Children from eight up, and adults flying for the first time, want a small toy quadcopter with a camera, ready to fly out of the box. They fly it in living rooms and, on calm dry days, in gardens. They bump into walls, land hard and break things, so whatever breaks most often should be replaceable at home. They should be able to change the battery, and take the camera off, without tools. At a distance the pilot must be able to tell the nose from the tail.

It is flown from our present 2.4 GHz handset and charged on our present charger for single 3.7 V lithium cells. Neither is part of this job.

We are a toy maker with our own toolroom, moulding, presswork, printing, woodwork and assembly lines. Around us are the usual suppliers of castings, springs, turned parts, textiles, electronics, motors and packaging.

| Need | Target or limit |
|---|---|
| Yearly volume | 50,000 |
| Plan size, ready to fly | at most 360 x 360 mm |
| Height, standing | at most 115 mm |
| Take-off mass with camera | at most 95 g |
| Supply | 3.7 V nominal |
| Power while hovering | at most 12 W |
| Flight on one charge | at least 6 min (0.1 h) |
| Lift at full throttle, at 3.7 V | at least 1.3 times the weight |
| Control range, open air | 30 m |
| Touching a wall | the wall must not reach the rotors |
| Landing | 1 m/s onto all feet, no damage |
| Video | 640 x 480, recorded on a micro SD card |
| Toy safety | EN 71-1 and EN IEC 62115 |

## Design

**Lifting 95 g on 12 W**

The power limit decides the layout, so I start with the rotors. The ideal power to hover goes as one over the rotor's diameter. Four rotors of 135 mm sweep 0.0143 m² each. I work with 116 g, because the sum of the pieces comes out above the target. Each rotor then carries 0.285 N and needs 0.285^1.5 / √(2 × 1.2 × 0.0143) = 0.82 W in theory. A small moulded blade turns perhaps 48% of its shaft power into that, so I need 1.7 W at each shaft, or 3.3 mN m at 4,920 rpm.

The simple alternative is a small rotor straight on a fast motor. At 55 mm it needs 135/55 = 2.45 times the power. Saving a gear loss of 12% still leaves it at more than twice the 12 W. Putting the 135 mm rotor straight on the same motor fails too. A 7 x 20 mm coreless motor gives 0.74 mN m per ampere, so 3.3 mN m would take about 4.5 A, which is more than its stall current. It has to be geared.

One spur stage does it: module 0.4, 10 and 55 teeth, 5.5 to 1, centres 13 mm apart. At full throttle I expect 4.4 mN m at 5,700 rpm. Lift goes as speed squared, so 116 × (5,700/4,920)² gives about 155 g. A blocked rotor sees 4.2 × 0.74 × 5.5 × 0.88 = 15 mN m, which is only 1.4 N on a tooth at the wheel's 11 mm pitch radius. With a form factor of 0.2 the tooth's root sees 1.4/(1.8 × 0.4 × 0.2) = 10 N/mm², and even moist nylon yields only at about 40. Moulded teeth carry that: nylon for the pinion, acetal for the wheel.

The shafts stand 114.5 mm out on the diagonals, 162 mm apart, which leaves 27 mm between neighbouring rotors. Diagonal rotors turn the same way and the two pairs oppose, so their torques cancel.

**Keeping the gears in mesh**

The motor and the rotor shaft could sit in the body shells. Then the centre distance would depend on a large, thin, soft moulding and on how its halves close. I give each drive its own carrier in glass-filled polypropylene instead. It is stiff and takes up no water, so damp doesn't loosen the motor. Whether creep does, in the motor's own heat, is to be tested. The cores for the motor seat and the upper bush stand in the same mould half, which keeps the 13 mm true.

The shaft is 1.97 mm steel, cold-headed, running in two bought bronze bushes with 0.03 mm clearance. The bushes are 10.5 mm apart between centres and the blades turn about 22 mm above the upper one. A side load at the rotor therefore arrives there roughly tripled. That is the price of lifting the blades over the motor. Two braces stay the bearing tower across the arm. I estimate 10 N/mm at the rotor. With 3 g moving, √(10,000/0.003) is 1,800 rad/s or 17,000 rpm, three times top speed. This needs a test.

Lift pulls the wheel's hub against the lower bush, and a head under the wheel keeps it on the shaft. A black nylon collar is pressed on top until the shaft bottoms in it, which sets 0.3 mm of end play. Its hexagon drives the rotor and a small screw holds the rotor down.

**A hull that is also the wiring duct**

A flat frame with a canopy would leave gears and wires open to fingers. Two shells forming a hollow X, with a cover under each pod, enclose the gears and all wires but the cell's and the camera's own leads. Lift is no problem for the arms: 0.4 N at 114.5 mm is under 50 N mm. Mould filling and knocks set the wall. I use polypropylene at 0.7 mm, the thinnest I trust our moulds to fill over this area. At 50,000 a year, injection moulding suits all the plastic pieces.

In each pod one screw from below passes through the gear cover, lower shell and carrier into the upper shell. Another from above clamps guard, upper shell and carrier to the lower shell. The slotted motor cap has no screw, because the upper shell traps its flange. Vents in caps, pods and arms let the motors' heat out. They also let dust in. If trials show that it wears gears or bushes, the vents need gauze.

An arc of 87° on the outer side, about 5 mm below the blades, would be enough for walls, since no flat wall reaches the inner sides. It would not stop fingers. To spare hands and faces each guard is a closed ring of 2.6 mm rod, level with the blades. At 79 mm radius it clears the blade tips by 10 mm in plan and the next ring by 1.3 mm. Three spokes run to its outer side and pass about 8 mm under the blade tips. Two more fork off toward the inner side, to keep a push there from bending the ring into the blades. Ring and fork spokes make each guard 1.8 + 0.6 = 2.4 g heavier than the arc would be. Ring and blades must be tried with a dummy finger.

The legs are separate, so a broken one can be replaced. Landing at 1 m/s brings ½ × 0.116 × 1² = 58 mJ, or 14.5 mJ a leg. If a leg springs 1.5 mm, the force peaks at 2 × 14.5/1.5 = 19 N. The foot stands about 38 mm outboard of the leg's root, so a closed tenon 9 mm deep takes the moment, 19 × 38 = 720 N mm. The stress in leg and socket has yet to be worked out. A barb only keeps the leg from dropping out.

Red polystyrene star points and a clear red dome mark the top. The lamps shine red in front and green behind, through tinted lenses under the arms, so the pilot can tell nose from tail.

**Cell, camera and wires**

The cell is one of the heaviest pieces, so it lies in the middle of the belly: 380 mAh, 38 x 20 x 8 mm. The camera also belongs under the middle, so it hangs on the battery door, and its lead has a loop for the door's swing. The door is acetal, for its hinge pins and for a sprung tongue that holds the camera. Two studs slide into keyholes, and I estimate that a pull of 8 N frees them. A bought module records 640 x 480 on micro SD. The lens looks 13° down and sits about 33 mm above the floor.

I expect 5.9 A at full throttle and 8.7 A with one rotor blocked. The cell's plug is rated at 9 A, so the margin is thin, and a full cell at 4.2 V overruns it: 8.7 × 4.2/3.7 = 9.9 A. The controller therefore has to hold the sum under 9 A by the duty. The motors' small plugs are rated at 2 A. They carry 1.4 A in flight but 4.2 A when blocked, so the controller stops all four motors once one has drawn over 3 A for 0.1 s. Two blocked rotors would draw 11.5 A and firmware can fail, so each motor also has a resettable fuse on the flight board, which carries 1.75 A and trips at 3.5 A. At 0.03 Ω it takes 0.04 V at full throttle, and with it about 2% of the lift. How soon it trips at 4.2 A is to be tested.

Motor leads are 28 AWG, lamp leads 30 and cell leads 22. Those of motors and lamps run loose in the arms to keyed plugs on top of the flight board. The cell's leads come soldered to the board and end in a socket in the belly, so nobody solders inside the shell. A quarter-wave wire serves as the aerial.

**Building it and opening it again**

Each drive is built on the bench: bushes, motor, pinion, then the wheel on its shaft, then the collar. Lenses, lamp boards, switch, camera socket, cell, door and flight board go into the lower shell. The drives drop in, located by their own pegs, the leads are plugged in and the caps set on. The upper shell closes over them with its star points and dome already fitted. Gear covers, guards, rotors and legs follow, then the camera.

Rotors of either hand fit every hexagon, and only the lead colours tell the two kinds of motor apart. That stays open: rotors and pods need matching marks, which aren't in the model yet, and the line must check which way each motor turns.

**Against the targets**

- Plan size: met, 2 × (81 + 79 + 1.3) = 323 mm each way.
- Height: met, 70.5 + 31.5 = 102 mm.
- Mass: missed. Shells, door, lenses and covers 39 g, motors 14, drive parts 11, rotors 6, guards and legs 22, cell 11, boards and screws 8, camera 5: 116 g. The shells weigh most, and I can't mould their walls thinner than 0.7 mm. So the hull must lose 21 of its 39 g plus what the cell's case adds. Whether it can get that small has to be worked out.
- Lift: about 1.31 times 116 g on paper, after the 2% for the fuses. That is hardly any margin, and is to be tested. The lighter hull would bring it to 152/95 = 1.6.
- Supply: met, one 3.7 V cell. Our handset's protocol must still be matched to the radio, and our charger's plug and current to the cell.
- Hovering power: missed, 3.65 A × 3.7 V = 13.5 W by estimate. With a hull light enough for 95 g it would be 13.5 × (95/116)^1.5 = 10 W.
- Flight time: 380 mAh at 3.65 A lasts 6.2 min to empty. Six minutes uses 96% of the charge, which leaves nothing for climbing or for an ageing cell, so I count it as missed until the hull is lighter.
- Walls: the guards keep a flat wall off the blades up to about 65° of tilt, even with the tips bent up by 5 mm. How far the guards bend in a collision, or under a child's hand, is to be tested.
- Range and landing: to be tested.
- Cell and camera without tools: the cell's plug stands 6 mm free for two fingers, but whether an eight-year-old manages the door's new catch is to be tested. The camera slides off by hand, but only 2.6 mm of its plug can be gripped, so that is to be tested with children.
- Home repair: met for guards, with a screwdriver, and for rotors once they and the pods are marked. A rotor comes off before its guard. Legs should pull off by hand at about 20 N, to be tested.
- Nose from tail: red lamps in front and green behind, to be tested in daylight.
- Video: met by the module.
- Toy safety: missed. The battery door opens with a fingernail, and the soft cell lies bare behind it. The door needs a catch that takes two movements at once, still without tools, and the cell a hard case, for which the bay must grow. Both have to be worked out. The rest is to be tested, and the blades, still exposed from above and, between the spokes, from below, are the point to raise first.
- Volume: moulding suits 50,000 a year, with the small metal and electrical parts bought or headed. Mould cavities and assembly time are still to be worked out.

The model that follows doesn't have the door's new catch, the cell's case, the smaller hull or the marks on rotors and pods yet. Catch and case hold up its release, because children could be hurt, and so does the guards' trial with the dummy finger. So does the smaller hull, which makes up for the weight of guards and case.

design.py (build123d, millimetres) builds the pieces and their assembly, and ends with product, the parts list, where each made piece names the folder of its shop programs. Its other words: bodies: what moves as one, the first standing still; joins: how the copies of a body hold; joints: a tree, each at 0 in the pose drawn; after: joints that move first; holds_by: the pair that keeps a setting, or hand, or load; stops: copies that meet at the end of a range; couples: gears, screws, belts and cables; cables: drawn only; order: each copy with the way it comes from, and how far; show: about six seconds of the product at work; set: formed after fitting; limbs: a latch, tab or flap that bends as part of its piece; yearly: how many are made in a year; spec: the ratings, loads, sizes and flows of such a product; turn: leaves its place by turning; drives: what moves each axis; balances: it walks, flies, swims or balances; tolerances: datums, sizes and fits that matter, by piece. Part 1 of 2:

FILE: design.py
import math
from functools import cache

from build123d import *


# Heights count from the seam between the shells; a station is a distance from the centre along an arm.
seam_z = 70.5  # the seam over the floor
arm_turn = 45  # the first arm, from +x; the others follow at right angles
shaft_x = 114.5  # 162 between neighbouring rotors
pod_x = 116
wall, rib_t, draft = 0.7, 0.7, 0.6
play = 0.1  # on each side of a loose seat
grip = 0.02  # on each side of a press fit
seat_h = 3  # of the straight seats of the sockets
lead_in = 0.3  # chamfer of bores and pegs

# Skin
outline = [(20.1, 28), (23.5, 23.5), (28, 20.1), (34, 17.5), (43, 15.1), (54, 13), (66, 11), (78, 9.3), (88, 8.5), (96, 9.4), (103, 11.7), (109, 13.6), (pod_x, 14.4)]  # station, half width
waist = outline[1][0]
crown = [(0, 20.4), (12, 19.4), (23, 17.1), (31, 15.4), (45, 13.4), (60, 11.8), (80, 10.3), (98, 9.9), (112, 10.1)]  # station, height
keel = [(0, 18.2), (24, 18.1), (37, 16.2), (50, 12.4), (60, 10.1), (72, 8.2), (86, 6.4), (98, 6.2), (112, 7)]  # station, depth
fullness = [(waist, 0, 4.2, 7), (34, 0.42, 3.5, 4.8), (46, 0.78, 2.9, 2.9), (61, 0.94, 2.6, 2.6), (83, 1, 2.6, 2.6), (99, 1, 2.7, 2.8), (pod_x, 1, 2.6, 4.3)]  # station, share of it that the section's top has reached, squareness above and below
skin_lean = 0.03

# Tapping screws: thread, pilot hole, clearance hole, boss
big_d, big_pilot, big_clear, big_boss = 1.7, 1.35, 1.9, 3.4
small_d, small_pilot, small_clear, small_boss, small_well = 1.4, 1.1, 1.6, 3.0, 3.1
root_x, neck_x, tip_x = 31, 91, 127.7  # the three screws of an arm
well_d, well_floor = 4.0, 1.2
gate_pad_x, gate_pad_d = -13, 3.4  # pads for the sprues of the shells

# Vents
vent_x, vent_pitch, vent_w = 53.3, 2.7, 1.3
upper_vent_y, upper_vent_z = 11, 4.2
lower_vent_y, lower_vent_z = 10.6, -2.4
pod_vent_x, pod_vent_y, pod_vent_z, pod_vent_l, pod_vent_w, pod_vent_turn = 103.2, 12.4, 3.4, 7.2, 4.2, 21
brow_w, brow_h = 1.3, 0.4  # the raised brow over each pod vent

# Star points and dome
star_x0, star_x1, star_half = 29.5, 81, 9
star_z0, star_z1, star_rim = 15, 10.3, 0.9
star_peak_x, star_peak_z = 35, 17.2
star_pegs, star_peg_d, star_peg_l, star_head_d, star_head_h = (39, 62), 1.6, 2.4, 2.8, 0.8
dome_d, dome_rise, dome_wall = 13, 1.3, 0.9
dome_seat_z, dome_rim_z = 19.3, 20.5
dome_hook_l, dome_hook_span, dome_barb = 10, 40, 0.65

# Gearing, one spur stage
module, wheel_teeth, pinion_teeth, tooth_shift, backlash = 0.4, 55, 10, 0.4, 0.12
ratio = wheel_teeth / pinion_teeth
gear_centres = module * (wheel_teeth + pinion_teeth) / 2
motor_x = shaft_x - gear_centres
wheel_tip_r, pinion_tip_r = 11.22, 2.5
wheel_z, wheel_w, wheel_hub_d, wheel_hub_z = -6.8, 1.8, 4.4, -3.6
pinion_z, pinion_w = -7.8, 3

# Motor, shaft and bushes
motor_d, motor_l, motor_z = 7, 20, -4.1
motor_shaft_d, motor_shaft_out = 1, 3
shaft_d, shaft_tip_d, shaft_top_z, shaft_head_d, shaft_head_h = 1.97, 1.8, 15, 3.2, 0.7
bush_d, bush_l, bush_bore, bush_proud, bush_chamfer = 4, 2, 2, 0.2, 0.15
end_play = 0.3
lower_bush_z = wheel_hub_z + end_play
collar_d, collar_z, collar_top_z = 6.5, 9.2, 16.2
upper_bush_z = collar_z - bush_l
spigot_af, spigot_top_z = 2.8, 27

# Carrier
carrier_z, carrier_t, web_t = lower_bush_z + bush_proud, 0.9, 0.8
tower_d, sleeve_d, sleeve_top_z = 5.9, 8.9, 6.5
bush_rib_w, bush_rib_turns = 0.4, (90, 210, 330)  # three crush ribs grip each bush, set so that the wall hardly bends at its knit line, on the outboard side
motor_crush, motor_rib_w, motor_rib_turns = 0.03, 0.5, (60, 180, 300)  # three ribs grip the motor, and the sleeve flexes between them, so that it is a push fit
brace_r, brace_turn, brace_w, brace_h = 13.1, 70, 2.2, 4.6  # two braces stay the tower across the arm with 10 N/mm, so that the rotor whirls at three times its top speed
peg_d, peg_l, peg_boss = 1.3, 2.4, 2.7  # and their pegs locate the drive in the lower shell

# Motor cap and pod cover
cap_x = motor_x - 0.6  # room for the motor's leads on the inboard side
cap_base_d, cap_top_d, cap_top_z, cap_flange_d, cap_flange_t = 13.4, 9.2, 18.6, 14.8, 0.8
cap_slot_turn, cap_slot_z, cap_slot_r, cap_slot_w = 17, 9.9, 3.9, (0.9, 1.6)  # a pair of slots about each diagonal, wider toward the foot
cap_wall = cover_wall = 0.75
pod_seat_z = carrier_z - 0.9
cover_r, cover_tail_r, cover_z, cover_round, cover_step, cover_step_h = 12.7, 6, -9, 3, 0.9, 1.1
cover_hook_z, cover_hook_turn, cover_hook_span, cover_barb = 0.1, 38, 16, 0.65

# Rotor
rotor_d = 135
rotor_hub_d, rotor_top_z, rotor_screw_z = 5.2, 31.5, 28
blade_plan = [(2.5, -6.2), (13.5, -12.6), (rotor_d / 2 - 0.2, -7), (rotor_d / 2 - 0.2, 3.1), (4, 6.9)]
blade_rows = [(0, 31.3, 0, 1.4), (7, 30.8, 0.16, 1.15), (14, 30.2, 0.23, 0.95), (30, 30.4, 0.21, 0.8), (50, 30.6, 0.16, 0.75), (70, 30.8, 0.1, 0.72)]  # radius, height, slope, thickness
blade_camber = 0.012
rotor_turns = (-67, 106.5, 73, -63.5)

# Guard
guard_r, guard_rod_d = 79, 2.6  # a closed ring, level with the blades
guard_rise = [(0, 7.7), (22, 7.7), (35, 7.9), (45, 8.7), (54, 10.6), (63, 14.8), (71, 22.8), (77, 29.2), (79, 30), (100, 30)]  # distance from the shaft, height
spoke_root_d, spoke_end_d, spoke_angle = 3, 2.1, 34.5
fork_share, fork_d, fork_angle = 0.25, 2.5, 125  # two more spokes fork off the side spokes toward the inner side
yoke_x, yoke_back_x, yoke_in_r, yoke_out_r, yoke_z, yoke_top_z = 120, 116, 6.3, 9.8, 6.1, 8.4
spoke_root_x, guard_screw_z, pillar_d = 118.5, 8.5, 4.7
toe_l, toe_w, toe_t = 2.4, 2.4, 1.2

# Leg
leg_rows = [(-seam_z, 78, 88.6, 5.6), (-69.3, 77.9, 88.3, 5.4), (-66.5, 77.6, 84.6, 3.5), (-64, 77, 82.8, 3), (-53, 72.8, 78.2, 3), (-41, 65.2, 71.8, 3.1), (-34, 58.6, 67.2, 3.3), (-29, 51.6, 63.4, 3.6), (-25.5, 44.8, 60.6, 3.9), (-22, 41.2, 57.8, 4.1), (-16, 39.8, 53.8, 4.1), (-12, 39.4, 51.4, 4)]  # height, inner and outer station, half width
leg_top_z = leg_rows[-1][0]
leg_wall, leg_roof = 1.1, 1.4
tenon_l, tenon_inset, tenon_wall, tenon_web_x = 9, 0.45, 0.85, 43  # the tenon takes the moment of a landing
prong_x, prong_t, prong_w, barb = 39.5, 1.6, 3.2, 0.7
catch_z, catch_angle = leg_top_z + tenon_l, 10  # the barb's underside slopes, so that a straight pull of about 20 N frees the leg
leg_rib_x = 44.8

# Arm lens and lamp board
lens_x, lens_z, lens_tilt, lens_l, lens_w, lens_wall, lens_band = 71.5, -6.5, 7.5, 30, 9.6, 0.8, 1.2
lens_flange, lamp_l, lamp_w, lamp_t, lamp_r = 0.7, 14, 9, 0.8, 1

# Battery bay, door and cell
bay_half, bay_front_y, bay_rear_y, bay_top_z, belly_z = 11, -25.55, 27.1, -7.1, -18.6
door_t, hinge_y, hinge_z, hinge_d, hinge_out, door_swing = 1, -22.6, -15.7, 2.6, 13.2, 93
lug_t = 2.4
latch_w, latch_y, latch_t, latch_barb, latch_z, latch_sunk, nail_l = 8, 23.8, 1.6, 0.8, -15.4, 0.7, 3.4
cell_w, cell_l, cell_t, cell_y, cell_room = 20, 38, 8, -0.4, 0.5  # an 802036 pouch and 2 for its protection board
pad_w, pad_l, pad_t, pad_y, pad_squeeze = 15, 20, 1.5, -4.5, 0.5  # foam: it stops the cell rattling, and lets the pouch swell
cell_z = bay_top_z - pad_t + pad_squeeze - cell_t
socket_x, socket_y, socket_l, socket_w, socket_h, plug_h = -23, 7, 6.6, 4.2, 6.5, 6  # two poles at 2.0 pitch, in the belly beside the door
notch_x, notch_y = -6.2, 21  # the corner of the door that is left open for the cell's lead
flange_w, flange_t = 0.5, 0.8  # of both sockets

# Flight board and switch
board_w, board_t, board_r, board_z, board_holes = 40, 0.8, 3, -3.2, 26.8
switch_l, switch_w, switch_h, switch_lever, switch_travel, switch_y, switch_z = 8.5, 3.7, 3.5, 4, 2, 28.4, -1.3
jack_x, jack_y, jack_w, jack_l, jack_plug_h = 15.8, 2, 3.4, 5.8, 2.6  # three poles at 1.25 pitch
pole_pitch, pole_hole, header_end, header_w, header_h, header_off, mated_h = 1.25, 0.5, 1.5, 3.2, 4.2, 0.45, 5.7  # to Molex PicoBlade 53047

thin_wire, motor_wire, heavy_wire = 0.55, 0.65, 1.2  # 30, 28 and 22 AWG, over the insulation
pad_edge, wire_hole, heavy_hole = 17, 0.7, 1.1
corners = [(1, 1), (-1, 1), (-1, -1), (1, -1)]  # of the board, one toward each arm
poles = (pad_edge, pad_edge - pole_pitch)  # plus, minus
motor_pads = [[(a * x, b * 8.3) for x in poles] for a, b in corners]
lamp_pads = [[(a * 8, b * y) for y in poles] for a, b in corners]
switch_pads = [(0, y) for y in poles]
camera_pads = [(14.8, k * pole_pitch) for k in (1, 0, -1)]  # plus, trigger, minus
header_pads = [*motor_pads, *lamp_pads, switch_pads, camera_pads]
cell_pads = [(-pad_edge, 1.6), (-12.2, -1.6)]
aerial_pad = (-1.5, -18)
fuse_w, fuse_l, fuse_h, fuse_x, fuse_y = 1.6, 3.2, 0.8, 11.5, 8.3  # one beside each motor's socket
lamp_holes = [(-lamp_l / 2 + 1.8, s * 1.4) for s in (-1, 1)]

# Camera, in its own frame: the lens looks along -y, and the case's rim lies on y = 0
camera_tilt = 13
camera_at = Pos(0, -22.2, -35) * Rot(camera_tilt, 0, 0)
case_l, case_front, case_rear = 42, (24.6, -8.2, 8.2, 5.4), (20, -3, 6, 3)  # width, bottom, top, corner radius
case_wall = 0.8
nose_l, nose_round, barrel_d, barrel_l, pupil_d = 5.4, 3, 13.4, 3.6, 2.2
nose_rib_w, nose_lug_w, nose_band, case_seam_z, case_seam_w, case_seam_deep = 1, 3.6, 1.2, 0.6, 0.6, 0.15
nose_screw_x, nose_screw_z, nose_seat = 8.7, 4.3, 1
lead_y, lead_z, optic_d = 1.2, 1.9, 9  # the lead's notch, and the module's lens holder

# The camera's mount, in the body's frame: two studs in keyholes of the door, and a detent between them
stud_ys, stud_l, stud_neck, stud_w, stud_t, stud_slide = (-12, 9), 4, 6, 9, 0.9, 4.3
tongue_y0, tongue_y1, tongue_w, detent = -4.5, 4.5, 5, 0.55

up, down = ((Align.CENTER, Align.CENTER, end) for end in (Align.MIN, Align.MAX))


def blend(rows, x):
    """The values at x on a smooth curve through the rows, level at both ends."""
    x = min(max(x, rows[0][0]), rows[-1][0])
    k = max(i for i in range(len(rows) - 1) if rows[i][0] <= x)
    h = rows[k + 1][0] - rows[k][0]
    t = (x - rows[k][0]) / h

    def slope(i, c):
        if i in (0, len(rows) - 1):
            return 0
        p, q = ((rows[j + 1][c] - rows[j][c]) / (rows[j + 1][0] - rows[j][0]) for j in (i - 1, i))
        return math.copysign(min(math.sqrt(p * q), 3 * abs(p), 3 * abs(q)), p) if p * q > 0 else 0

    return [(1 + 2 * t) * (1 - t) ** 2 * rows[k][c] + t * t * (3 - 2 * t) * rows[k + 1][c] + h * t * (1 - t) * ((1 - t) * slope(k, c) - t * slope(k + 1, c)) for c in range(1, len(rows[0]))]


def lean(height, angle=draft):
    return abs(height) * math.tan(math.radians(angle))


def pin(d, z0, z1, x=0, y=0, angle=draft):
    """A post or hole that is d across at z1 and grows toward its root at z0."""
    way = Plane((x, y, z0), x_dir=(1, 0, 0), z_dir=(0, 0, z1 - z0))
    return Solid.make_cone(d / 2 + lean(z1 - z0, angle), d / 2, abs(z1 - z0), way) if angle else Solid.make_cylinder(d / 2, abs(z1 - z0), way)


def slab(x0, x1, y0, y1, z0, z1, angle=draft):
    """A rib or pocket that has these sides at z1 and grows toward its root at z0."""
    (x0, x1), (y0, y1), e = sorted((x0, x1)), sorted((y0, y1)), lean(z1 - z0, angle)
    with BuildPart() as rib:
        with BuildSketch(Plane.XY.offset(z0)):
            with Locations(((x0 + x1) / 2, (y0 + y1) / 2)):
                Rectangle(x1 - x0 + 2 * e, y1 - y0 + 2 * e)
        extrude(amount=abs(z1 - z0), dir=(0, 0, z1 - z0), taper=angle)
    return rib.part.solid()


def block(x, y, length, width, z0, z1, grow=0, angle=0):
    return slab(x - length / 2 - grow, x + length / 2 + grow, y - width / 2 - grow, y + width / 2 + grow, z0, z1, angle)


def turned(points, axis=Axis.Z):
    """A round body from its (radius, height) outline."""
    with BuildPart() as body:
        with BuildSketch(Plane.XZ):
            Polygon(*points, align=None)
        revolve(axis=axis)
    return body.part.solid()


def mouth(d, z, way, x=0, y=0):
    """The lead-in of a bore that is d across and runs from z along way (1 up, -1 down)."""
    return pin(d - 0.1, z, z + way * (lead_in + 0.05), x, y, 45)


def on_arms(*shapes):
    return [shape.rotate(Axis.Z, arm_turn + 90 * k) for k in range(4) for shape in shapes]


def skin_point(side, x, turn):
    """The skin over (side 1) or under (side -1) the seam: turn runs from 0 at the rim to 1 on the arm's middle."""
    share, *powers = blend(fullness, x)
    power, rim, middle = powers[side < 0], Vector(x, blend(outline, x)[0]), Vector(x * share, 0)
    c, s = abs(math.cos(turn * math.pi / 2)), math.sin(turn * math.pi / 2)
    size = (c**power + s**power) ** (-1 / power)
    plan = middle + (rim - middle) * (c * size * (1 - skin_lean * s * size))
    return plan + Vector(0, 0, side * s * size * blend(crown if side > 0 else keel, plan.length)[0])


def inner_point(side, x, turn, inset):
    e = 0.001
    along = skin_point(side, min(x + e, pod_x), turn) - skin_point(side, max(x - e, waist), turn)
    across = skin_point(side, x, min(turn + e, 1)) - skin_point(side, x, max(turn - e, 0))
    nx, ny, nz = along.cross(across).normalized() * side
    if x == waist:
        nx = ny = (nx + ny) / 2 * (turn < 1)
    return skin_point(side, x, turn) + Vector(nx * (x < pod_x), ny * (turn < 1), nz * (turn > 0)).normalized() * inset


@cache
def skin(side, inset=0):
    """One half of the X-shaped body: eight like flanks and four round pod ends."""
    stations = [waist + (pod_x - waist) * (k / 30) ** 1.1 for k in range(30)] + [pod_x]
    sections = [Edge.make_spline([inner_point(side, x, j / 10, inset) for j in range(11)], parameters=list(range(11))) for x in stations]
    flank = Shell.make_loft([Wire([section]) for section in sections]).face()
    pod_end = Face.revolve(sections[-1], -180, Axis((pod_x, 0, 0), (0, 0, 1)))
    hull = Shell(on_arms(flank, flank.mirror(Plane.XZ), pod_end))
    base = Face(Wire([edge for edge in hull.edges() if abs(edge.center().Z) < 0.001]))
    return Solid(Shell([*hull.faces(), base])).fix()


star_slope = (star_z1 - star_z0) / (star_x1 - star_x0)
star_floor = Plane((star_x0, 0, star_z0 - star_rim), x_dir=(1, 0, star_slope), z_dir=(-star_slope, 0, 1))
star_floor_z = lambda x: star_z0 - star_rim + star_slope * (x - star_x0)
lens_at = Pos(lens_x, 0, lens_z) * Rot(0, -lens_tilt, 0)
yoke_mid = (yoke_in_r + yoke_out_r) / 2
pegs = [Vector(brace_r, 0).rotate(Axis.Z, s * brace_turn) for s in (-1, 1)]  # from the rotor shaft


def star_prism(grow, sink=0):
    """The outline of a star point, standing on the sloping floor of its pocket."""
    with BuildPart() as prism:
        with BuildSketch() as plan:
            Polygon((star_x0, -star_half), (star_x1 + 1, 0), (star_x0, star_half), align=None)
            fillet(plan.vertices(), 0.4)
            if grow:
                offset(amount=grow)
        extrude(amount=25)
        split(bisect_by=star_floor.offset(-sink))
    return prism.part.solid()


def guard_seat(grow):
    """The step in the pod's nose that takes the guard's yoke and the roots of its spokes."""
    with BuildPart() as seat:
        with BuildSketch(Plane.XY.offset(yoke_z - grow)):
            x, y = yoke_back_x - 2 * play - grow, yoke_out_r + 2 * play + grow
            Polygon((x, -y), (x + 12, -y - 7.2), (x + 20, -y - 7.2), (x + 20, y + 7.2), (x + 12, y + 7.2), (x, y), align=None)
            with Locations((yoke_x - 10, 0)):
                SlotCenterToCenter(20, 2 * (yoke_in_r - 2 * play - grow), mode=Mode.SUBTRACT)
            with Locations((tip_x, 0)):
                Circle(small_well / 2 + wall + 2 * play + grow)
        extrude(amount=6)
    return seat.part.solid()


def cap_cone(grow, top_z):
    slope = (cap_base_d - cap_top_d) / 2 / (cap_top_z - sleeve_top_z)
    return Solid.make_cone(cap_base_d / 2 + grow, cap_base_d / 2 + grow - slope * (top_z - sleeve_top_z), top_z - sleeve_top_z, Plane.XY.offset(sleeve_top_z))


def teardrop(grow):
    """The plan of the pod cover, round the wheel and the pinion; the origin is on the rotor shaft."""
    big, small = cover_r + grow, cover_tail_r + grow
    c = (big - small) / gear_centres
    s = math.sqrt(1 - c * c)
    with BuildSketch() as plan:
        with BuildLine():
            front = ThreePointArc((-big * c, -big * s), (big, 0), (-big * c, big * s))
            tail = ThreePointArc((-gear_centres - small * c, small * s), (-gear_centres - small, 0), (-gear_centres - small * c, -small * s))
            Line(front @ 1, tail @ 0)
            Line(tail @ 1, front @ 0)
        make_face()
    return plan.sketch.face()


def horseshoe(x0, x1, half, z):
    """A level section of the leg, flat on its inner side."""
    nose = x0 + (x1 - x0) * 4 / 3
    curve = Edge.make_bezier((x0, -half, z), (nose, -0.66 * half, z), (nose, 0.66 * half, z), (x0, half, z))
    return Wire([curve, Edge.make_line(curve @ 1, curve @ 0)])


def tenon(grow, z0, z1):
    """The leg's tenon from z0 to z1, or with grow the bore or the wall of its socket."""
    _, x0, x1, half = leg_rows[-1]
    rings = []
    for z in (z0, z1):
        e = grow - math.tan(math.radians(draft)) * (z - leg_top_z)
        rings.append(horseshoe(x0 + play - e, x1 - tenon_inset + e, half - tenon_inset + e, z))
    return Solid.make_loft(rings, ruled=True)


def leg_socket(grow):
    z, x0, x1, half = leg_rows[-1]
    return Solid.make_loft([horseshoe(x0 - grow - 0.1, x1 + 4.4 + grow, half + 0.7 + grow, z - 8), horseshoe(x0 - grow, x1 + 0.4 + grow, half + 0.1 + grow, z + grow - 2 * play)], ruled=True)


def arm_vents(side, y, z):
    """Three slots in each flank of an arm, from y outward and from z away from the seam."""
    return [slab(vent_x + k * vent_pitch - vent_w / 2, vent_x + k * vent_pitch + vent_w / 2, s * (y - 0.5 * k), s * 16, side * 14, z, 1) for k in (-1, 0, 1) for s in (-1, 1)]


@cache
def upper_shell_form():
    """The upper shell's outside, the room inside it, and the holes that open from that room."""
    bore_d, ledge_z = dome_d + 2 * play, dome_seat_z - wall
    vents = arm_vents(1, upper_vent_y, upper_vent_z)
    vent_places = [Pos(pod_vent_x, s * pod_vent_y) * Rot(0, 0, s * pod_vent_turn) for s in (-1, 1)]
    with BuildPart() as pod_vents:
        with BuildSketch(Plane.XY.offset(12)):
            with Locations(*vent_places):
                RectangleRounded(pod_vent_l + 0.3, pod_vent_w + 0.3, 1.6)
        extrude(amount=12 - pod_vent_z, dir=(0, 0, -1), taper=1)
    with BuildPart() as brows:
        with BuildSketch(Plane.XY.offset(pod_vent_z + 1)):
            with Locations(*[place * Pos(0, s * (0.6 - brow_w - pod_vent_w / 2 + 1)) for s, place in zip((-1, 1), vent_places)]):
                RectangleRounded(pod_vent_l + 1.2, 4, 1.9)
        extrude(amount=6, taper=8)
        add(skin(1, -brow_h).rotate(Axis.Z, -arm_turn), mode=Mode.INTERSECT)
    peg_holes = [pin(star_peg_d + 2 * play, star_floor_z(x) + 1, star_floor_z(x) - 3, x, 0, 0) for x in star_pegs]
    with BuildPart() as outside:
        add(skin(1))
        add(pin(dome_d + 2, 18, dome_rim_z, angle=3))  # rim round the dome
        add(on_arms(*brows.solids()))
        add(on_arms(pin(pillar_d, 0, yoke_z + 0.5, tip_x, angle=1)))  # carries the guard's screw
        add(on_arms(star_prism(play), guard_seat(0), *vents, *pod_vents.solids()), mode=Mode.SUBTRACT)
        add(on_arms(*peg_holes), mode=Mode.SUBTRACT)
        add(pin(bore_d, 22, ledge_z - 0.5, angle=0), mode=Mode.SUBTRACT)
        add(pin(bore_d + 0.6, ledge_z - 1, dome_seat_z, angle=0) - [pin(bore_d - 2.4, 17, 21, angle=0), block(0, 0, 20, 5.2, 17, 21)])  # the dome's ledge
        add([block(0, 0, 2.4, bore_d - 1.2, ledge_z - 1, dome_seat_z), pin(gate_pad_d, ledge_z - 1, dome_rim_z, angle=2)])  # bridge under the dome, with the pad for the sprue

    # Bosses, and the posts and ribs that hold down lamp boards, braces, door pegs and switch
    lamp_top_z = lens_z + lens_wall + lamp_t + 0.15
    arm = [
        pin(big_boss, 20, 0, root_x) - pin(big_pilot - 0.1, -1, 8, root_x),
        pin(big_boss, 12, carrier_t, neck_x) - pin(big_pilot - 0.15, 0, 8.5, neck_x),
        pin(pillar_d - 0.5, 9, carrier_t, tip_x),
        pin(1.6, 13, lamp_top_z, lens_x),
        pin(cap_flange_d + 0.2, 12, sleeve_top_z + cap_flange_t, cap_x),
        *(pin(star_peg_d + 1.6, 18, star_floor_z(x) - star_peg_l, x) for x in star_pegs),
        *(Pos(shaft_x, 0) * slab(brace_r - 1.5, 17, -rib_t / 2, rib_t / 2, 9, carrier_t).rotate(Axis.Z, s * brace_turn) for s in (-1, 1)),
    ]
    centre = [
        pin(bore_d + 2 * wall + 0.3, 22, dome_seat_z - dome_hook_l + 0.15),
        slab(-rib_t / 2, rib_t / 2, switch_y + 1, 35, 20, switch_z + switch_w / 2 + play),
        *(pin(1.6, 20, hinge_z + hinge_d / 2 + play, s * (hinge_out - 0.7), hinge_y) for s in (-1, 1)),
    ]
    with BuildPart() as room:
        add(skin(1, wall))
        add(on_arms(star_prism(play + wall, wall), guard_seat(wall)), mode=Mode.SUBTRACT)
        add([*on_arms(*arm), *centre], mode=Mode.SUBTRACT)
    holes = on_arms(Pos(cap_x, 0) * cap_cone(play, 12), pin(collar_d + 0.7, 8, 11, shaft_x), pin(small_clear, 0, yoke_z + 0.5, tip_x))
    holes += on_arms(*(block(yoke_back_x - 1.5, s * yoke_mid, 2.7, toe_w + 2 * play, yoke_z - 1, yoke_z + toe_t + play / 2) for s in (-1, 1)))  # take the guard's toes
    holes.append(pin(bore_d + 0.04, dome_seat_z - dome_hook_l - 1, ledge_z))
    hanging = [*on_arms(arm[3] & slab(60, 80, -5, 5, -20, 0, 0)), *(post & slab(-20, 20, -30, 0, -20, 0, 0) for post in centre[2:])]
    return outside.part, room.part, holes, hanging


def make_upper_shell():
    outside, room, holes, hanging = upper_shell_form()
    with BuildPart() as shell:
        add(outside)
        add(room, mode=Mode.SUBTRACT)
        add(holes, mode=Mode.SUBTRACT)
        add(hanging)
    return shell.part


@cache
def lower_shell_form():
    """The lower shell's outside, the room inside it, the holes that open from that room, and the horns that stand over the seam."""
    vents = arm_vents(-1, lower_vent_y, lower_vent_z)
    tip_boss = pin(small_boss, pod_seat_z, 0, tip_x)
    socket_top_z = catch_z - play / 2
    with BuildPart() as pod_opening:
        with BuildSketch(Plane.XY.offset(pod_seat_z - 1)):
            with Locations((shaft_x, 0)):
                add(teardrop(play))
        extrude(amount=2.4)
        add(pin(small_boss + 0.1, pod_seat_z - 2, 0, tip_x), mode=Mode.SUBTRACT)
        add([pin(peg_boss + 0.1, pod_seat_z - 2, 0, shaft_x + peg.X, peg.Y) for peg in pegs], mode=Mode.SUBTRACT)
    with BuildPart() as lens_window:
        with BuildSketch(Plane.XY.offset(-14)):
            with Locations((lens_x, 0)):
                Ellipse(lens_l / 2 + 2 * play, lens_w / 2 + play)
        extrude(amount=12)
        split(bisect_by=Plane(lens_at).offset(0.5), keep=Keep.BOTTOM)
    arm_cuts = [
        slab(neck_x - 2.6, 135, -18, 18, -10, pod_seat_z, 2),
        leg_socket(2 * play),
        pin(well_d, -20, -well_floor, root_x),
        *vents,
    ]
    arm_holes = [
        pod_opening.part,
        lens_window.part,
        pin(big_clear, -2, 1, root_x, angle=0),
        pin(big_clear, pod_seat_z - 1, carrier_z + 0.5, neck_x, angle=0),
        tenon(play / 2, leg_top_z - 0.5, socket_top_z + 0.5),
    ]
    with BuildPart() as latch:  # hangs from the bay's ceiling; its tip lies sunk in the door, and a fingernail frees it with about 5 N
        with BuildSketch(Plane.YZ):
            y, tip_z = latch_y - latch_barb, belly_z + latch_sunk
            Polygon((y - 0.2, bay_top_z + 1), (y, latch_z - 0.3), (latch_y, latch_z - 1.6), (latch_y, tip_z), (latch_y + latch_t - 0.1, tip_z), (latch_y + latch_t + 0.1, bay_top_z + 1), align=None)
        extrude(amount=latch_w, both=True)
        add(slab(-latch_w / 2, latch_w / 2, 0, 30, bay_top_z + 1, belly_z), mode=Mode.INTERSECT)
    with BuildPart() as cell_stops:  # their lead-ins centre the cell
        with BuildSketch(Plane.YZ):
            for s in (-1, 1):
                y = cell_l / 2 + cell_room
                Polygon(*[(cell_y + s * u, bay_top_z + z) for u, z in ((y - 0.04, 0.3), (y, -3), (y + 0.35, -4.5), (y + 0.95, -4.5), (y + 1, 0.3))][::s], align=None)
        extrude(amount=5, both=True)
        add(slab(-4, 4, -30, 30, bay_top_z + 1, belly_z), mode=Mode.INTERSECT)
    with BuildPart() as bay:
        add(slab(-bay_half, bay_half, bay_front_y, bay_rear_y, -21, bay_top_z))
        for y0, y1 in ((bay_front_y + 0.02, hinge_y + hinge_d / 2 + 0.3), (-18, -13), (-9, 0), (4, 13)):  # windows in the ceiling; the door goes in through the first
            add(slab(-bay_half + 0.02, bay_half - 0.02, y0, y1, bay_top_z - 0.5, bay_top_z + 1.5, 0))
        for s in (-1, 1):
            add(slab(s * (bay_half - 1.3), s * (bay_half + 1), notch_y - 1.2, notch_y - 0.4, bay_top_z + 1, belly_z + door_t + play), mode=Mode.SUBTRACT)  # stops of the door
            add([slab(s * (cell_w / 2 + cell_room), s * (bay_half + 1), y - 0.4, y + 0.4, bay_top_z + 0.3, cell_z + 0.4) for y in (-11, 2, 14.5)], mode=Mode.SUBTRACT)  # guides of the cell
        add([latch.part, cell_stops.part], mode=Mode.SUBTRACT)
    sockets = [(jack_x, jack_y, jack_w, jack_l), (socket_x, socket_y, socket_w, socket_l)]  # of camera and cell
    with BuildPart() as outside:
        add(skin(-1))
        add(slab(-bay_half - 1.1, bay_half + 1.1, bay_front_y - 1.8, bay_rear_y + 1.1, -13, belly_z, 2))  # frame round the door; its front edge stops the swing
        add(block(0, hinge_y, 2 * hinge_out, hinge_d, -13, belly_z + 0.6, 1.1, 2))  # floor under the door's pegs
        add(pin(gate_pad_d, -13, belly_z, gate_pad_x, angle=2))  # pad for the sprue
        add([block(*socket, -13, belly_z, flange_w + 0.3, 2) for socket in sockets])  # pads for the sockets
        add([*on_arms(*arm_cuts), bay.part], mode=Mode.SUBTRACT)
        add(on_arms(*arm_holes), mode=Mode.SUBTRACT)
        add([block(*socket, -20, belly_z + seat_h + 0.6, play) for socket in sockets], mode=Mode.SUBTRACT)

    # Seats, wells, ribs and posts
    ribs, horns = [], []
    for x in (leg_rib_x, lens_x + 5):
        y = blend(outline, x + 0.5)[0] - wall
        for s in (-1, 1):
            ribs.append(slab(x - rib_t / 2, x + rib_t / 2, s * (y - 1.7), s * (y + 2), -18, 0))
            horns.append(slab(x - rib_t / 2, x + rib_t / 2, s * (y - 1.7), s * (y - 0.25), 0, 1.5, 0))
    for s in (-1, 1):  # at the waist, left and right
        y = waist * math.sqrt(2) - wall
        ribs.append(slab(s * (y - 1.7), s * (y + 2), -rib_t / 2, rib_t / 2, -18, 0))
        horns.append(slab(s * (y - 1.7), s * (y - 0.25), -rib_t / 2, rib_t / 2, 0, 1.5, 0))
    with BuildPart() as lens_seat:
        with BuildSketch(Plane(lens_at)):
            Ellipse(lens_l / 2 + lens_flange + play, lens_w / 2 + lens_flange + play)
        extrude(amount=4, dir=(0, 0, -1))
    arm_floors = [
        slab(neck_x - 2.6 - wall, 135, -18, 18, -10, carrier_z, 2),
        leg_socket(2 * play + wall + 0.1),
        lens_seat.part,
    ]
    arm = [
        pin(well_d + 2 * wall, -20, 0, root_x),
        tip_boss,
        *(pin(peg_boss, pod_seat_z, 0, shaft_x + peg.X, peg.Y) for peg in pegs),
        *(Pos(shaft_x, 0) * slab(cover_r + 0.15, 17, -0.5, 0.5, pod_seat_z, 0).rotate(Axis.Z, s * cover_hook_turn) for s in (-1, 1)),  # catches of the pod cover
        tenon(play / 2 + wall + 0.05, leg_top_z, socket_top_z),  # the leg's socket, tied to the screw's well and to both flanks
        slab(root_x, prong_x, -rib_t / 2, rib_t / 2, -18, socket_top_z - 0.5),
        slab(leg_rib_x - rib_t / 2, leg_rib_x + rib_t / 2, -16, 16, -18, socket_top_z - 0.5, 0.5),
        *ribs[:4],
    ]
    posts = [(a * board_holes / 2, b * board_holes / 2) for a in (-1, 1) for b in (-1, 1)]
    with BuildPart() as centre:
        add(slab(-bay_half - wall, bay_half + wall, bay_front_y - wall, bay_rear_y + wall, -21, bay_top_z + wall))
        add(slab(-latch_w / 2 - 0.8, latch_w / 2 + 0.8, latch_y - 0.2, bay_rear_y + wall - 0.1, bay_top_z, bay_top_z + 2.2))  # root of the latch
        add([pin(small_boss, -21, board_z, x, y) for x, y in posts])
        add([slab(math.copysign(bay_half + 0.3, x), x, y - 0.7, y + 0.7, -21, bay_top_z) for x, y in posts])  # webs tie the posts to the bay
        add([slab(s * bay_half, s * (hinge_out + 1.2), hinge_y - hinge_d / 2 - 1, hinge_y + hinge_d / 2 + 1.8, -21, hinge_z + 2.5) for s in (-1, 1)])
        add([slab(s * 3.4, s * (switch_l / 2 + 0.9), bay_rear_y, 35, -21, 0) for s in (-1, 1)])
        add([block(*socket, -21, belly_z + seat_h, wall + play, draft) for socket in sockets])
        add([pin(small_pilot - 0.1, board_z + 1, board_z - 5, x, y) for x, y in posts], mode=Mode.SUBTRACT)
    with BuildPart() as room:
        add(skin(-1, wall))
        add(on_arms(*arm_floors), mode=Mode.SUBTRACT)
        add([*on_arms(*arm), *ribs[4:], centre.part], mode=Mode.SUBTRACT)
    holes = [
        *on_arms(pin(small_pilot - 0.05, 0, pod_seat_z - 0.2, tip_x)),
        *on_arms(*(pin(peg_d + play, 0, -peg_l - 0.3, shaft_x + peg.X, peg.Y) for peg in pegs)),  # take the carrier's pegs
        *(slab(s * (bay_half - 0.3), s * (hinge_out + 0.3), hinge_y - hinge_d / 2 - play, hinge_y + hinge_d / 2 + play, 0, hinge_z - hinge_d / 2 - play) for s in (-1, 1)),  # seats of the door's pegs
        slab(-latch_w / 2 - 0.2, latch_w / 2 + 0.2, latch_y - latch_barb - 0.4, latch_y, 0, latch_z - play / 2),  # window over the latch's barb
        slab(-switch_l / 2 - play, switch_l / 2 + play, switch_y - play, switch_y + switch_h + play, 0, switch_z - switch_w / 2),
        slab(-2.4, 2.4, switch_y + switch_h, 36, 0, switch_z - 1.1, 0),  # slot for the switch's lever
    ]
    return outside.part, room.part, holes, [*on_arms(*horns[:4]), *horns[4:]]


def make_lower_shell():
    outside, room, holes, horns = lower_shell_form()
    with BuildPart() as shell:
        add(outside)
        add(room, mode=Mode.SUBTRACT)
        add(holes, mode=Mode.SUBTRACT)
        add(horns)
    return shell.part


def star_facets(sink):
    peak, tip = Vector(star_peak_x, 0, star_peak_z - sink), Vector(star_x1, 0, star_z1 - sink)
    left, right = (Vector(star_x0, s * star_half, star_z0 - sink) for s in (1, -1))
    return [Plane(peak, z_dir=(a - peak).cross(b - peak)) for a, b in ((tip, left), (left, right), (right, tip))]


def make_star_point(staked=True):
    with BuildPart() as hollow:
        with BuildSketch():
            Polygon((star_x0 + 1.2, -star_half + 1.4), (star_x1 - 7, 0), (star_x0 + 1.2, star_half - 1.4), align=None)
        extrude(amount=20)
        for facet in star_facets(0.9):
            split(bisect_by=facet, keep=Keep.BOTTOM)
        add([pin(star_peg_d, 20, 0, x, 0, 0) for x in star_pegs], mode=Mode.SUBTRACT)
    with BuildPart() as point:
        add(star_prism(0))
        for facet in star_facets(0):
            split(bisect_by=facet, keep=Keep.BOTTOM)
        add(hollow.part, mode=Mode.SUBTRACT)
        add([pin(star_peg_d, star_floor_z(x) + 0.5, star_floor_z(x) - star_peg_l, x, 0, 0) for x in star_pegs])
        for x in star_pegs:  # the pegs' ends are melted over inside the shell
            z, d = star_floor_z(x) - star_peg_l, star_head_d if staked else star_peg_d
            add(pin(d, z, z - star_head_h * (star_head_d / d) ** 2, x, 0, 0))
    return point.part


def make_dome():
    r, h = dome_d / 2, dome_rim_z - dome_seat_z
    with BuildPart() as dome:
        with BuildSketch(Plane.XZ):
            with BuildLine():
                Polyline((0.8, h + dome_rise), (0, h + dome_rise), (0, h + dome_rise - dome_wall), (0.8, h + dome_rise - dome_wall))
                RadiusArc((0.8, h + dome_rise - dome_wall), (r - dome_wall, h - 0.5), 18)
                Polyline((r - dome_wall, h - 0.5), (r - dome_wall, 0), (r, 0), (r, h + 0.1))
                RadiusArc((r, h + 0.1), (0.8, h + dome_rise), -19)
            make_face()
            for ring in (2.4, 4.6):  # beads
                with Locations((ring, h + dome_rise - ring**2 / 36 - 0.25)):
                    Circle(0.45)
        revolve(axis=Axis.Z)
        for turn in (0, 180):  # hooks that snap under the shell
            with BuildSketch(Plane.XZ.rotated((0, 0, turn - dome_hook_span / 2))):
                e, tip = lean(dome_hook_l), -dome_hook_l - 1.6
                Polygon((r - dome_wall, 0), (r - dome_wall + 0.2, tip), (r - 0.05, tip), (r + dome_barb, -dome_hook_l - 0.3), (r + dome_barb, -dome_hook_l), (r + e, -dome_hook_l), (r, 0), align=None)
            revolve(axis=Axis.Z, revolution_arc=dome_hook_span)
    return dome.part


def cap_vents():
    with BuildPart() as slot:
        with BuildSketch(Plane.XY.offset(cap_slot_z)):
            (top, foot), r = cap_slot_w, cap_base_d / 2
            Polygon((cap_slot_r, -top / 2), (r, -foot / 2), (r, foot / 2), (cap_slot_r, top / 2), align=None)
        extrude(amount=cap_top_z + 1 - cap_slot_z, taper=-draft)
    return [slot.part.rotate(Axis.Z, 45 + 90 * k + s * cap_slot_turn) for k in range(4) for s in (-1, 1)]


def cap_room():
    """The inside of the cap, with a rib that holds the motor down and a notch that keys it on the carrier's web."""
    rib = slab(2.6, cap_base_d / 2, -rib_t / 2, rib_t / 2, cap_top_z, motor_z + motor_l + play / 2, 0)
    return cap_cone(-cap_wall, cap_top_z - cap_wall) - rib + slab(0, cap_flange_d / 2 + 0.3, -web_t / 2 - play, web_t / 2 + play, sleeve_top_z, sleeve_top_z + cap_flange_t + 0.3, 0)


def cap_outside():
    with BuildPart() as outside:
        add(cap_cone(0, cap_top_z))
        fillet(outside.edges().sort_by(Axis.Z)[-1], 0.6)
        add(pin(cap_flange_d, sleeve_top_z, sleeve_top_z + cap_flange_t, angle=0))  # flange
    return outside.part


def make_motor_cap():
    with BuildPart() as cap:
        add(cap_outside())
        add(cap_room(), mode=Mode.SUBTRACT)
        add(cap_vents(), mode=Mode.SUBTRACT)
    return cap.part


def make_pod_cover():
    ear_x = neck_x - shaft_x
    with BuildPart() as room:
        extrude(Pos(0, 0, pod_seat_z + 3) * teardrop(0.05 - cover_wall), amount=pod_seat_z + 3 - cover_z - cover_wall, dir=(0, 0, -1), taper=draft)
        fillet(room.edges().group_by(Axis.Z)[0], cover_round - cover_wall)
    with BuildPart() as cover:
        extrude(Pos(0, 0, pod_seat_z) * teardrop(0.05), amount=pod_seat_z - cover_z, dir=(0, 0, -1), taper=draft)
        fillet(cover.edges().group_by(Axis.Z)[0], cover_round)
        extrude(Pos(0, 0, pod_seat_z - cover_step_h) * teardrop(cover_step), amount=cover_step_h)
        extrude(Pos(0, 0, pod_seat_z) * teardrop(0), amount=carrier_z - pod_seat_z - play)  # spigot
        with BuildSketch(Plane.XY.offset(pod_seat_z - cover_step_h)):  # ear for the screw
            with Locations((ear_x + 2, 0)):
                SlotCenterToCenter(4, 4.4)
            with Locations((ear_x, 0)):
                Circle(big_clear / 2, mode=Mode.SUBTRACT)
        extrude(amount=cover_step_h)
        add(room.part, mode=Mode.SUBTRACT)
        for s in (-1, 1):  # two spring arms, free of the spigot, snap over catches in the shell
            add(slab(cover_r - 2, cover_r + 0.5, -2.8, 2.8, pod_seat_z + 2, pod_seat_z, 0).rotate(Axis.Z, s * cover_hook_turn), mode=Mode.SUBTRACT)
            with BuildSketch(Plane.XZ.rotated((0, 0, s * cover_hook_turn - cover_hook_span / 2))):
                r, z, root = cover_r, cover_hook_z, pod_seat_z - 0.5
                Polygon((r - cover_wall - 0.05, root), (r, root), (r, z), (r + cover_barb, z), (r + cover_barb, z + 0.25), (r, z + 1.6), (r - cover_wall + 0.03, z + 1.6), align=None)
            revolve(axis=Axis.Z, revolution_arc=cover_hook_span)
        add([pin(small_boss + 0.6, pod_seat_z, pod_seat_z + 2, at.X, at.Y, 0) for at in (Vector(tip_x - shaft_x, 0), *pegs)], mode=Mode.SUBTRACT)  # notches that clock it
    return cover.part


def gusset(x, z0, z1):
    """A web that falls from z0 on the carrier's tower to z1 at x."""
    with BuildPart() as web:
        with BuildSketch(Plane.XZ):
            Polygon((0, 0), (x, 0), (x, z1), (tower_d / 2, z0), (0, z0), align=None)
        extrude(amount=web_t, both=True)
        add(slab(-1, x, -web_t / 2, web_t / 2, 0, z0), mode=Mode.INTERSECT)
    return web.part


def make_drive_carrier():
    """Holds motor and bushes at their centre distance."""
    motor, tail, nose = -gear_centres, neck_x - shaft_x, tip_x - shaft_x
    tower_top_z = collar_z - bush_proud
    with BuildPart() as carrier:
        for z in (carrier_z, tower_top_z):
            add(pin(tower_d - lean(z) * 2, 0, z))
        for z in (motor_z - 0.8, sleeve_top_z):
            add(pin(sleeve_d - lean(z) * 2, 0, z, motor))
        add(slab(motor, 0, -5, 5, motor_z - 1, motor_z, 0), mode=Mode.SUBTRACT)  # room for the wheel
        add(pin(big_boss + 0.2, 0, carrier_z, tail))
        with BuildSketch():
            with Locations(((tail + nose) / 2, 0)):
                SlotCenterToCenter(nose - tail, 3)
            with Locations((tail, 0)):
                Circle(big_boss / 2 + 0.1 + lean(carrier_z))
            for s in (-1, 1):
                with Locations(Rot(0, 0, s * brace_turn) * Pos((brace_r - 0.4) / 2, 0)):
                    SlotCenterToCenter(brace_r - 0.4, brace_w)
        extrude(amount=carrier_t)
        for s, peg in zip((-1, 1), pegs):
            add(gusset(brace_r - 1.8, brace_h, carrier_t + 0.5).rotate(Axis.Z, s * brace_turn))
            add([pin(peg_d, 0, lead_in - peg_l, peg.X, peg.Y), pin(peg_d - 2 * lead_in, lead_in - peg_l, -peg_l, peg.X, peg.Y, 45)])
        add(slab(motor + motor_d / 2 + 0.3, 0, -web_t / 2, web_t / 2, 0, sleeve_top_z + cap_flange_t - play))
        add([slab(tail, motor, -web_t / 2, web_t / 2, 0, carrier_z + 0.5), gusset(nose - 2.4, 3.2, carrier_t + 0.5)])  # keel under the tail, gusset over the nose
        add(slab(motor - 1, motor - 0.2, -7.4, 7.4, 0, sleeve_top_z))  # wings carry the cap and stand on the lower shell
        add(slab(motor - 1 - lean(3.4), motor - 0.2 + lean(3.4), -8.6, 8.6, 0, carrier_z))
        add(slab(motor - 1, motor - 0.2, -5.6, 5.6, sleeve_top_z, sleeve_top_z + cap_flange_t, 0))  # steps that centre the cap
        rib = slab(0, sleeve_d / 2, -motor_rib_w / 2, motor_rib_w / 2, motor_z, sleeve_top_z - 0.6)
        crush_ribs = [Pos(motor, 0) * rib.rotate(Axis.Z, turn) for turn in motor_rib_turns]
        add(pin(motor_d + play, sleeve_top_z, motor_z, motor) - crush_ribs, mode=Mode.SUBTRACT)
        add(pin(motor_d + 0.6, sleeve_top_z, sleeve_top_z + 1, motor, angle=0), mode=Mode.SUBTRACT)
        add([pin(motor_d - 2 * motor_crush, motor_z, sleeve_top_z, motor, angle=0), mouth(motor_d - 2 * motor_crush, sleeve_top_z - 0.6, -1, motor) & pin(motor_d + play, motor_z, sleeve_top_z, motor, angle=0)], mode=Mode.SUBTRACT)
        add(pin(2 * pinion_tip_r + 0.6, motor_z - 1, motor_z, motor, angle=0), mode=Mode.SUBTRACT)
        seat = bush_d / 2 - grip
        add(turned([(0, carrier_z), (seat + 0.2, carrier_z), (seat, carrier_z + 0.3), (seat, lower_bush_z + bush_l), (1.6, lower_bush_z + bush_l), (1.58, 0), (1.66, upper_bush_z), (seat, upper_bush_z), (seat, tower_top_z - 0.3), (seat + 0.2, tower_top_z), (0, tower_top_z)]), mode=Mode.SUBTRACT)
        bush_ribs = [slab(0, tower_d / 2, -bush_rib_w / 2, bush_rib_w / 2, lower_bush_z, collar_z, 0).rotate(Axis.Z, turn) for turn in bush_rib_turns]
        for z in (lower_bush_z, upper_bush_z):
            add(pin(bush_d + play, z, z + bush_l, angle=0) - bush_ribs, mode=Mode.SUBTRACT)
        add([pin(big_clear, 0, z, tail, angle=0) for z in (carrier_z, carrier_t)], mode=Mode.SUBTRACT)
        add(pin(small_clear, 0, carrier_t, nose, angle=0), mode=Mode.SUBTRACT)
        add([mouth(big_clear, carrier_z, 1, tail), mouth(small_clear, carrier_t, -1, nose)], mode=Mode.SUBTRACT)
    return carrier.part


def gear_outline(teeth, shift, tip_r, thinned=0):
    """Involute teeth of 20 degrees, one of them on +x."""
    angle, pitch_r = math.radians(20), module * teeth / 2
    base_r, root_r = pitch_r * math.cos(angle), pitch_r - module * (1.25 - shift)
    involute = lambda a: math.tan(a) - a
    half = lambda r: (module * (math.pi / 2 + 2 * shift * math.tan(angle)) - thinned) / 2 / pitch_r + involute(angle) - involute(math.acos(min(base_r / r, 1)))
    at = lambda r, a: (r * math.cos(a), r * math.sin(a))
    start, edges = max(base_r, root_r), []
    radii = (start, (start + tip_r) / 2, tip_r)
    for k in range(teeth):
        a, b = 2 * math.pi * k / teeth, 2 * math.pi * (k + 1) / teeth
        edges += [Edge.make_three_point_arc(*(at(r, a + s * half(r)) for r in radii)) for s in (-1, 1)]
        edges.append(Edge.make_line(at(tip_r, a - half(tip_r)), at(tip_r, a + half(tip_r))))
        gap = [at(start, a + half(start)), at(start, b - half(start))]
        edges.append(Edge.make_three_point_arc(gap[0], at(root_r, (a + b) / 2), gap[1]) if root_r < base_r else Edge.make_line(*gap))
    return Face(Wire(edges))


def make_main_gear():
    with BuildPart() as gear:
        extrude(gear_outline(wheel_teeth, -tooth_shift, wheel_tip_r, backlash), amount=wheel_w, dir=(0, 0, 1))
        with Locations((0, 0, 0.9)):
            Cylinder(wheel_tip_r - 2, wheel_w, align=up, mode=Mode.SUBTRACT)
        Cylinder(wheel_hub_d / 2, wheel_hub_z - wheel_z, align=up)
        with PolarLocations(5.8, 6):
            Cylinder(2.2, 10, mode=Mode.SUBTRACT)
        Cylinder(shaft_d / 2 - grip, 10, mode=Mode.SUBTRACT)
    return gear.part


def make_pinion():
    with BuildPart() as pinion:
        extrude(gear_outline(pinion_teeth, tooth_shift, pinion_tip_r), amount=pinion_w, dir=(0, 0, 1))
        bore = motor_shaft_d - 2 * grip  # blind: the pinion is pressed on until the shaft bottoms
        add([pin(bore, pinion_w, motor_z - motor_shaft_out - pinion_z, angle=0), mouth(bore, pinion_w, -1)], mode=Mode.SUBTRACT)
    return pinion.part


shaft_profile = [(0, wheel_z - shaft_head_h), (shaft_head_d / 2 - 0.2, wheel_z - shaft_head_h), (shaft_head_d / 2, wheel_z - shaft_head_h + 0.2), (shaft_head_d / 2, wheel_z), (shaft_d / 2, wheel_z), (shaft_d / 2, collar_z), (shaft_tip_d / 2, collar_z + 0.25), (shaft_tip_d / 2, shaft_top_z - 0.3), (shaft_tip_d / 2 - 0.2, shaft_top_z), (0, shaft_top_z)]


def make_rotor_shaft():
    with BuildPart() as shaft:  # knurled under wheel and collar
        with BuildSketch(Plane.XZ):
            Polygon(*shaft_profile, align=None)
        revolve(axis=Axis.Z)
    return shaft.part


def make_bush():
    with BuildPart() as bush:  # bought: porous bronze, soaked in oil
        Cylinder(bush_d / 2, bush_l, align=up)
        chamfer(bush.edges().filter_by(GeomType.CIRCLE), bush_chamfer)
        Cylinder(bush_bore / 2, bush_l, align=up, mode=Mode.SUBTRACT)
    return bush.part


def hexagon(af, z0, z1):
    with BuildPart() as prism:
        with BuildSketch(Plane.XY.offset(z0)):
            RegularPolygon(af / 2 + lean(z1 - z0, 0.55), 6, major_radius=False)
        extrude(amount=z1 - z0, taper=0.55)
    return prism.part

def make_shaft_collar():
    with BuildPart() as collar:
        add(pin(collar_d - 0.2, collar_z, collar_top_z, angle=1))
        fillet(collar.edges().sort_by(Axis.Z)[-1], 0.5)
        add(hexagon(spigot_af, collar_top_z, spigot_top_z))  # drives the rotor
        add(turned([(0, collar_z), (shaft_d / 2 + 0.1, collar_z), (shaft_tip_d / 2 - grip, collar_z + 0.45), (shaft_tip_d / 2 - grip, shaft_top_z), (0, shaft_top_z)]), mode=Mode.SUBTRACT)  # pressed on until the shaft bottoms, which sets the end play
        add(pin(small_pilot - 0.05, spigot_top_z, spigot_top_z - 5), mode=Mode.SUBTRACT)
    return collar.part


def blade_sheet(hand, share=0.0, depth=None, half=16, beyond=0):
    """The twisted, cambered sheet that both blades are cut from; with depth, all that lies under a share of its thickness."""
    sections = []
    for x in range(-70 - beyond, 71 + beyond, 5):
        z, slope, thick = blend(blade_rows, abs(x))
        slope *= hand * math.copysign(1, x)
        arch = lambda drop: [(x, -half, z - drop - slope * half - blade_camber * half**2), (x, 0, z - drop + blade_camber * half**2), (x, half, z - drop + slope * half - blade_camber * half**2)]
        top, bottom = arch(thick * share), arch(depth or thick)
        sections.append(Wire([Edge.make_bezier(*top), Edge.make_line(top[2], bottom[2]), Edge.make_bezier(*bottom[::-1]), Edge.make_line(bottom[0], top[0])]))
    return Solid.make_loft(sections)


def rotor(hand):
    """hand 1 turns anticlockwise seen from above, -1 clockwise."""
    with BuildPart() as blades:
        with BuildSketch(Plane.XY.offset(20)) as plan:
            Polygon(*[(s * x, s * y * hand) for s in (1, -1) for x, y in blade_plan][::hand], align=None)
            fillet(plan.vertices(), 2)
        extrude(amount=14)
        add(blade_sheet(hand), mode=Mode.INTERSECT)
        add([pin(rotor_hub_d - 2 * lean(14), 30.5, collar_top_z + play), pin(rotor_hub_d, 30.5, rotor_top_z, angle=0)])
        add(hexagon(spigot_af + 0.12, collar_top_z, spigot_top_z), mode=Mode.SUBTRACT)
        add(pin(small_well, rotor_top_z, rotor_screw_z), mode=Mode.SUBTRACT)
        add(pin(small_clear, rotor_screw_z, spigot_top_z, angle=0), mode=Mode.SUBTRACT)
    return blades.part


def make_rotor_ccw():
    return rotor(1)


def make_rotor_cw():
    return rotor(-1)


def spoke(start, end, root_d=spoke_root_d):
    """A tapered rod that runs straight in plan and rises with the guard."""
    plan = [start + (end - start) * (k / 12) for k in range(13)]
    path = Edge.make_spline([p + Vector(0, 0, blend(guard_rise, p.length)[0]) for p in plan])
    side = (end - start).normalized().cross(Vector(0, 0, 1))
    return Solid.make_loft([Wire.make_circle((root_d + (spoke_end_d - root_d) * k / 14) / 2, Plane(path @ (k / 14), x_dir=side.cross(path % (k / 14)), z_dir=path % (k / 14))) for k in range(15)])


def make_guard():
    """The origin is on the rotor shaft."""
    yoke, screw, rim_z = yoke_x - shaft_x, tip_x - shaft_x, guard_rise[-1][1]
    polar = lambda r, a, z=0: Vector(r, 0, z).rotate(Axis.Z, a)
    with BuildPart() as knuckle:  # the round root of a side spoke
        add(pin(spoke_root_d + 0.3, yoke_z, yoke_top_z + 1, angle=0))
        fillet(knuckle.edges().sort_by(Axis.Z)[-1], 1.3)
    with BuildPart() as guard:
        with BuildSketch(Plane.XY.offset(yoke_z)) as plan:
            with Locations((yoke - 10, 0)):
                SlotCenterToCenter(20, 2 * yoke_out_r)
                SlotCenterToCenter(20, 2 * yoke_in_r, mode=Mode.SUBTRACT)
            split(bisect_by=Plane.YZ.offset(yoke_back_x - shaft_x))
        extrude(amount=yoke_top_z - yoke_z)
        fillet(guard.edges().group_by(Axis.Z)[-1], 0.6)
        add(pin(small_well + 2 * wall, yoke_z, guard_screw_z + 1.3, screw, angle=0))
        add(Solid.make_torus(guard_r, guard_rod_d / 2, Plane((0, 0, rim_z), x_dir=(-1, 0, 0), z_dir=(0, 0, 1))))
        add(spoke(Vector(screw + 1, 0), polar(guard_r, 0)))
        for s in (-1, 1):
            root = Vector(spoke_root_x - shaft_x, s * yoke_mid)
            end = polar(guard_r, s * spoke_angle)
            add(spoke(root, end))
            add(spoke(root + (end - root) * fork_share, polar(guard_r, s * fork_angle), fork_d))
            add(Pos(root) * knuckle.part)
            with BuildSketch(Plane.XZ.offset(-root.Y)):  # a toe slides under the pod's skin, and holds the yoke down when the rim is pushed
                x, z = yoke_back_x - shaft_x, yoke_z
                Polygon((x - toe_l, z), (x + 1, z), (x + 1, z + toe_t), (x - toe_l + 1, z + toe_t), (x - toe_l, z + toe_t - 0.4), align=None)
            extrude(amount=toe_w / 2, both=True)
        add([pin(small_well, yoke_top_z + 2, guard_screw_z, screw, angle=0), pin(small_clear, guard_screw_z, yoke_z, screw, angle=0)], mode=Mode.SUBTRACT)
    return guard.part


def leg_sections(z0, z1):
    (_, *foot), (_, *top) = leg_rows[0], leg_rows[-1]
    rows = [(-seam_z - 3, foot[0] + 0.3, foot[1] + 1, foot[2] + 0.5), *leg_rows, (leg_top_z + 4, top[0] - 0.4, top[1] - 1.8, top[2] - 0.1)]
    return [(z, *blend(rows, z)) for z in (z0 + (z1 - z0) * k / 39 for k in range(40))]


def leg_channel():
    """The hollow of the leg, open downward and toward the centre; its foot is open too."""
    return Solid.make_loft([horseshoe(x0 - 1, x1 - 1.3 * leg_wall, half - leg_wall + 0.12, z) for z, x0, x1, half in leg_sections(-seam_z - 1, leg_top_z - leg_roof)])


def prong_window():
    """The room under the barb, which the core forms."""
    with BuildPart() as window:
        with BuildSketch(Plane.XZ):
            x, z = prong_x - barb - 0.3, leg_top_z - leg_roof - 0.5
            Polygon((x, z), (prong_x + lean(catch_z - z), z), (prong_x, catch_z), (x, catch_z + lean(prong_x - x, catch_angle)), align=None)
        extrude(amount=prong_w / 2 + 0.3, both=True)
    return window.part


def make_leg():
    top_z = catch_z + 2.4
    with BuildPart() as plug:  # a closed tenon, with a cheek on each side of the prong
        add(tenon(0, leg_top_z, catch_z))
        hollow = Pos(0, 0, leg_top_z + catch_z) * tenon(-tenon_wall - lean(tenon_l), leg_top_z - 1, catch_z).mirror(Plane.XY)
        add([hollow, block(prong_x, 0, 3, prong_w + 2, catch_z + 1, leg_top_z, 0, draft)], mode=Mode.SUBTRACT)
        add(slab(tenon_web_x, tenon_web_x + tenon_wall - 0.1, -5, 5, leg_top_z, catch_z) & tenon(-tenon_wall / 2, leg_top_z, catch_z))
    with BuildPart() as prong:  # snaps over the socket's inner wall
        with BuildSketch(Plane.XZ):
            x0, x1 = prong_x - barb, prong_x + prong_t
            Polygon((x0, leg_top_z), (x1 + 0.2, leg_top_z), (x1 - 0.3, top_z), (prong_x + 0.2, top_z), (x0, catch_z + 0.6), align=None)
        extrude(amount=prong_w, both=True)
        add(slab(prong_x - 5, prong_x + 5, -prong_w / 2 + 0.1, prong_w / 2 - 0.1, leg_top_z, top_z), mode=Mode.INTERSECT)
    with BuildPart() as leg:
        add(Solid.make_loft([horseshoe(x0, x1, half, z) for z, x0, x1, half in leg_sections(-seam_z, leg_top_z)]))
        add(leg_channel(), mode=Mode.SUBTRACT)
        add([plug.part, prong.part])
        add(prong_window(), mode=Mode.SUBTRACT)
    return leg.part


def make_arm_lens():
    hollow = (lens_l / 2 - 1.2 * lens_wall, lens_w / 2 - lens_wall)
    with BuildPart() as lens:
        with BuildSketch(Plane.XY.offset(-lens_band)):
            Ellipse(lens_l / 2, lens_w / 2)
            Ellipse(*hollow, mode=Mode.SUBTRACT)
            split(bisect_by=Plane.XZ)
        revolve(axis=Axis((0, 0, -lens_band), (1, 0, 0)), revolution_arc=180)
        with BuildSketch(Plane.XY.offset(-lens_band)):
            Ellipse(lens_l / 2, lens_w / 2)
            Ellipse(*hollow, mode=Mode.SUBTRACT)
        extrude(amount=lens_band)
        with BuildSketch():  # flange
            Ellipse(lens_l / 2 + lens_flange, lens_w / 2 + lens_flange)
            Ellipse(*hollow, mode=Mode.SUBTRACT)
        extrude(amount=lens_wall)
    return lens.part


def make_lamp_board():
    with BuildPart() as board:
        with BuildSketch():
            RectangleRounded(lamp_l, lamp_w, lamp_r)
            with Locations(*lamp_holes):
                Circle(wire_hole / 2, mode=Mode.SUBTRACT)
        extrude(amount=lamp_t)
    return board.part


def make_flight_board():
    with BuildPart() as board:
        with BuildSketch():
            RectangleRounded(board_w, board_w, board_r)
            with GridLocations(board_holes, board_holes, 2, 2):
                Circle(small_clear / 2, mode=Mode.SUBTRACT)
            with Locations(*sum(header_pads, [])):
                Circle(pole_hole / 2, mode=Mode.SUBTRACT)
            with Locations(aerial_pad):
                Circle(wire_hole / 2, mode=Mode.SUBTRACT)
            with Locations(*cell_pads):
                Circle(heavy_hole / 2, mode=Mode.SUBTRACT)
        extrude(amount=board_t)
    return board.part
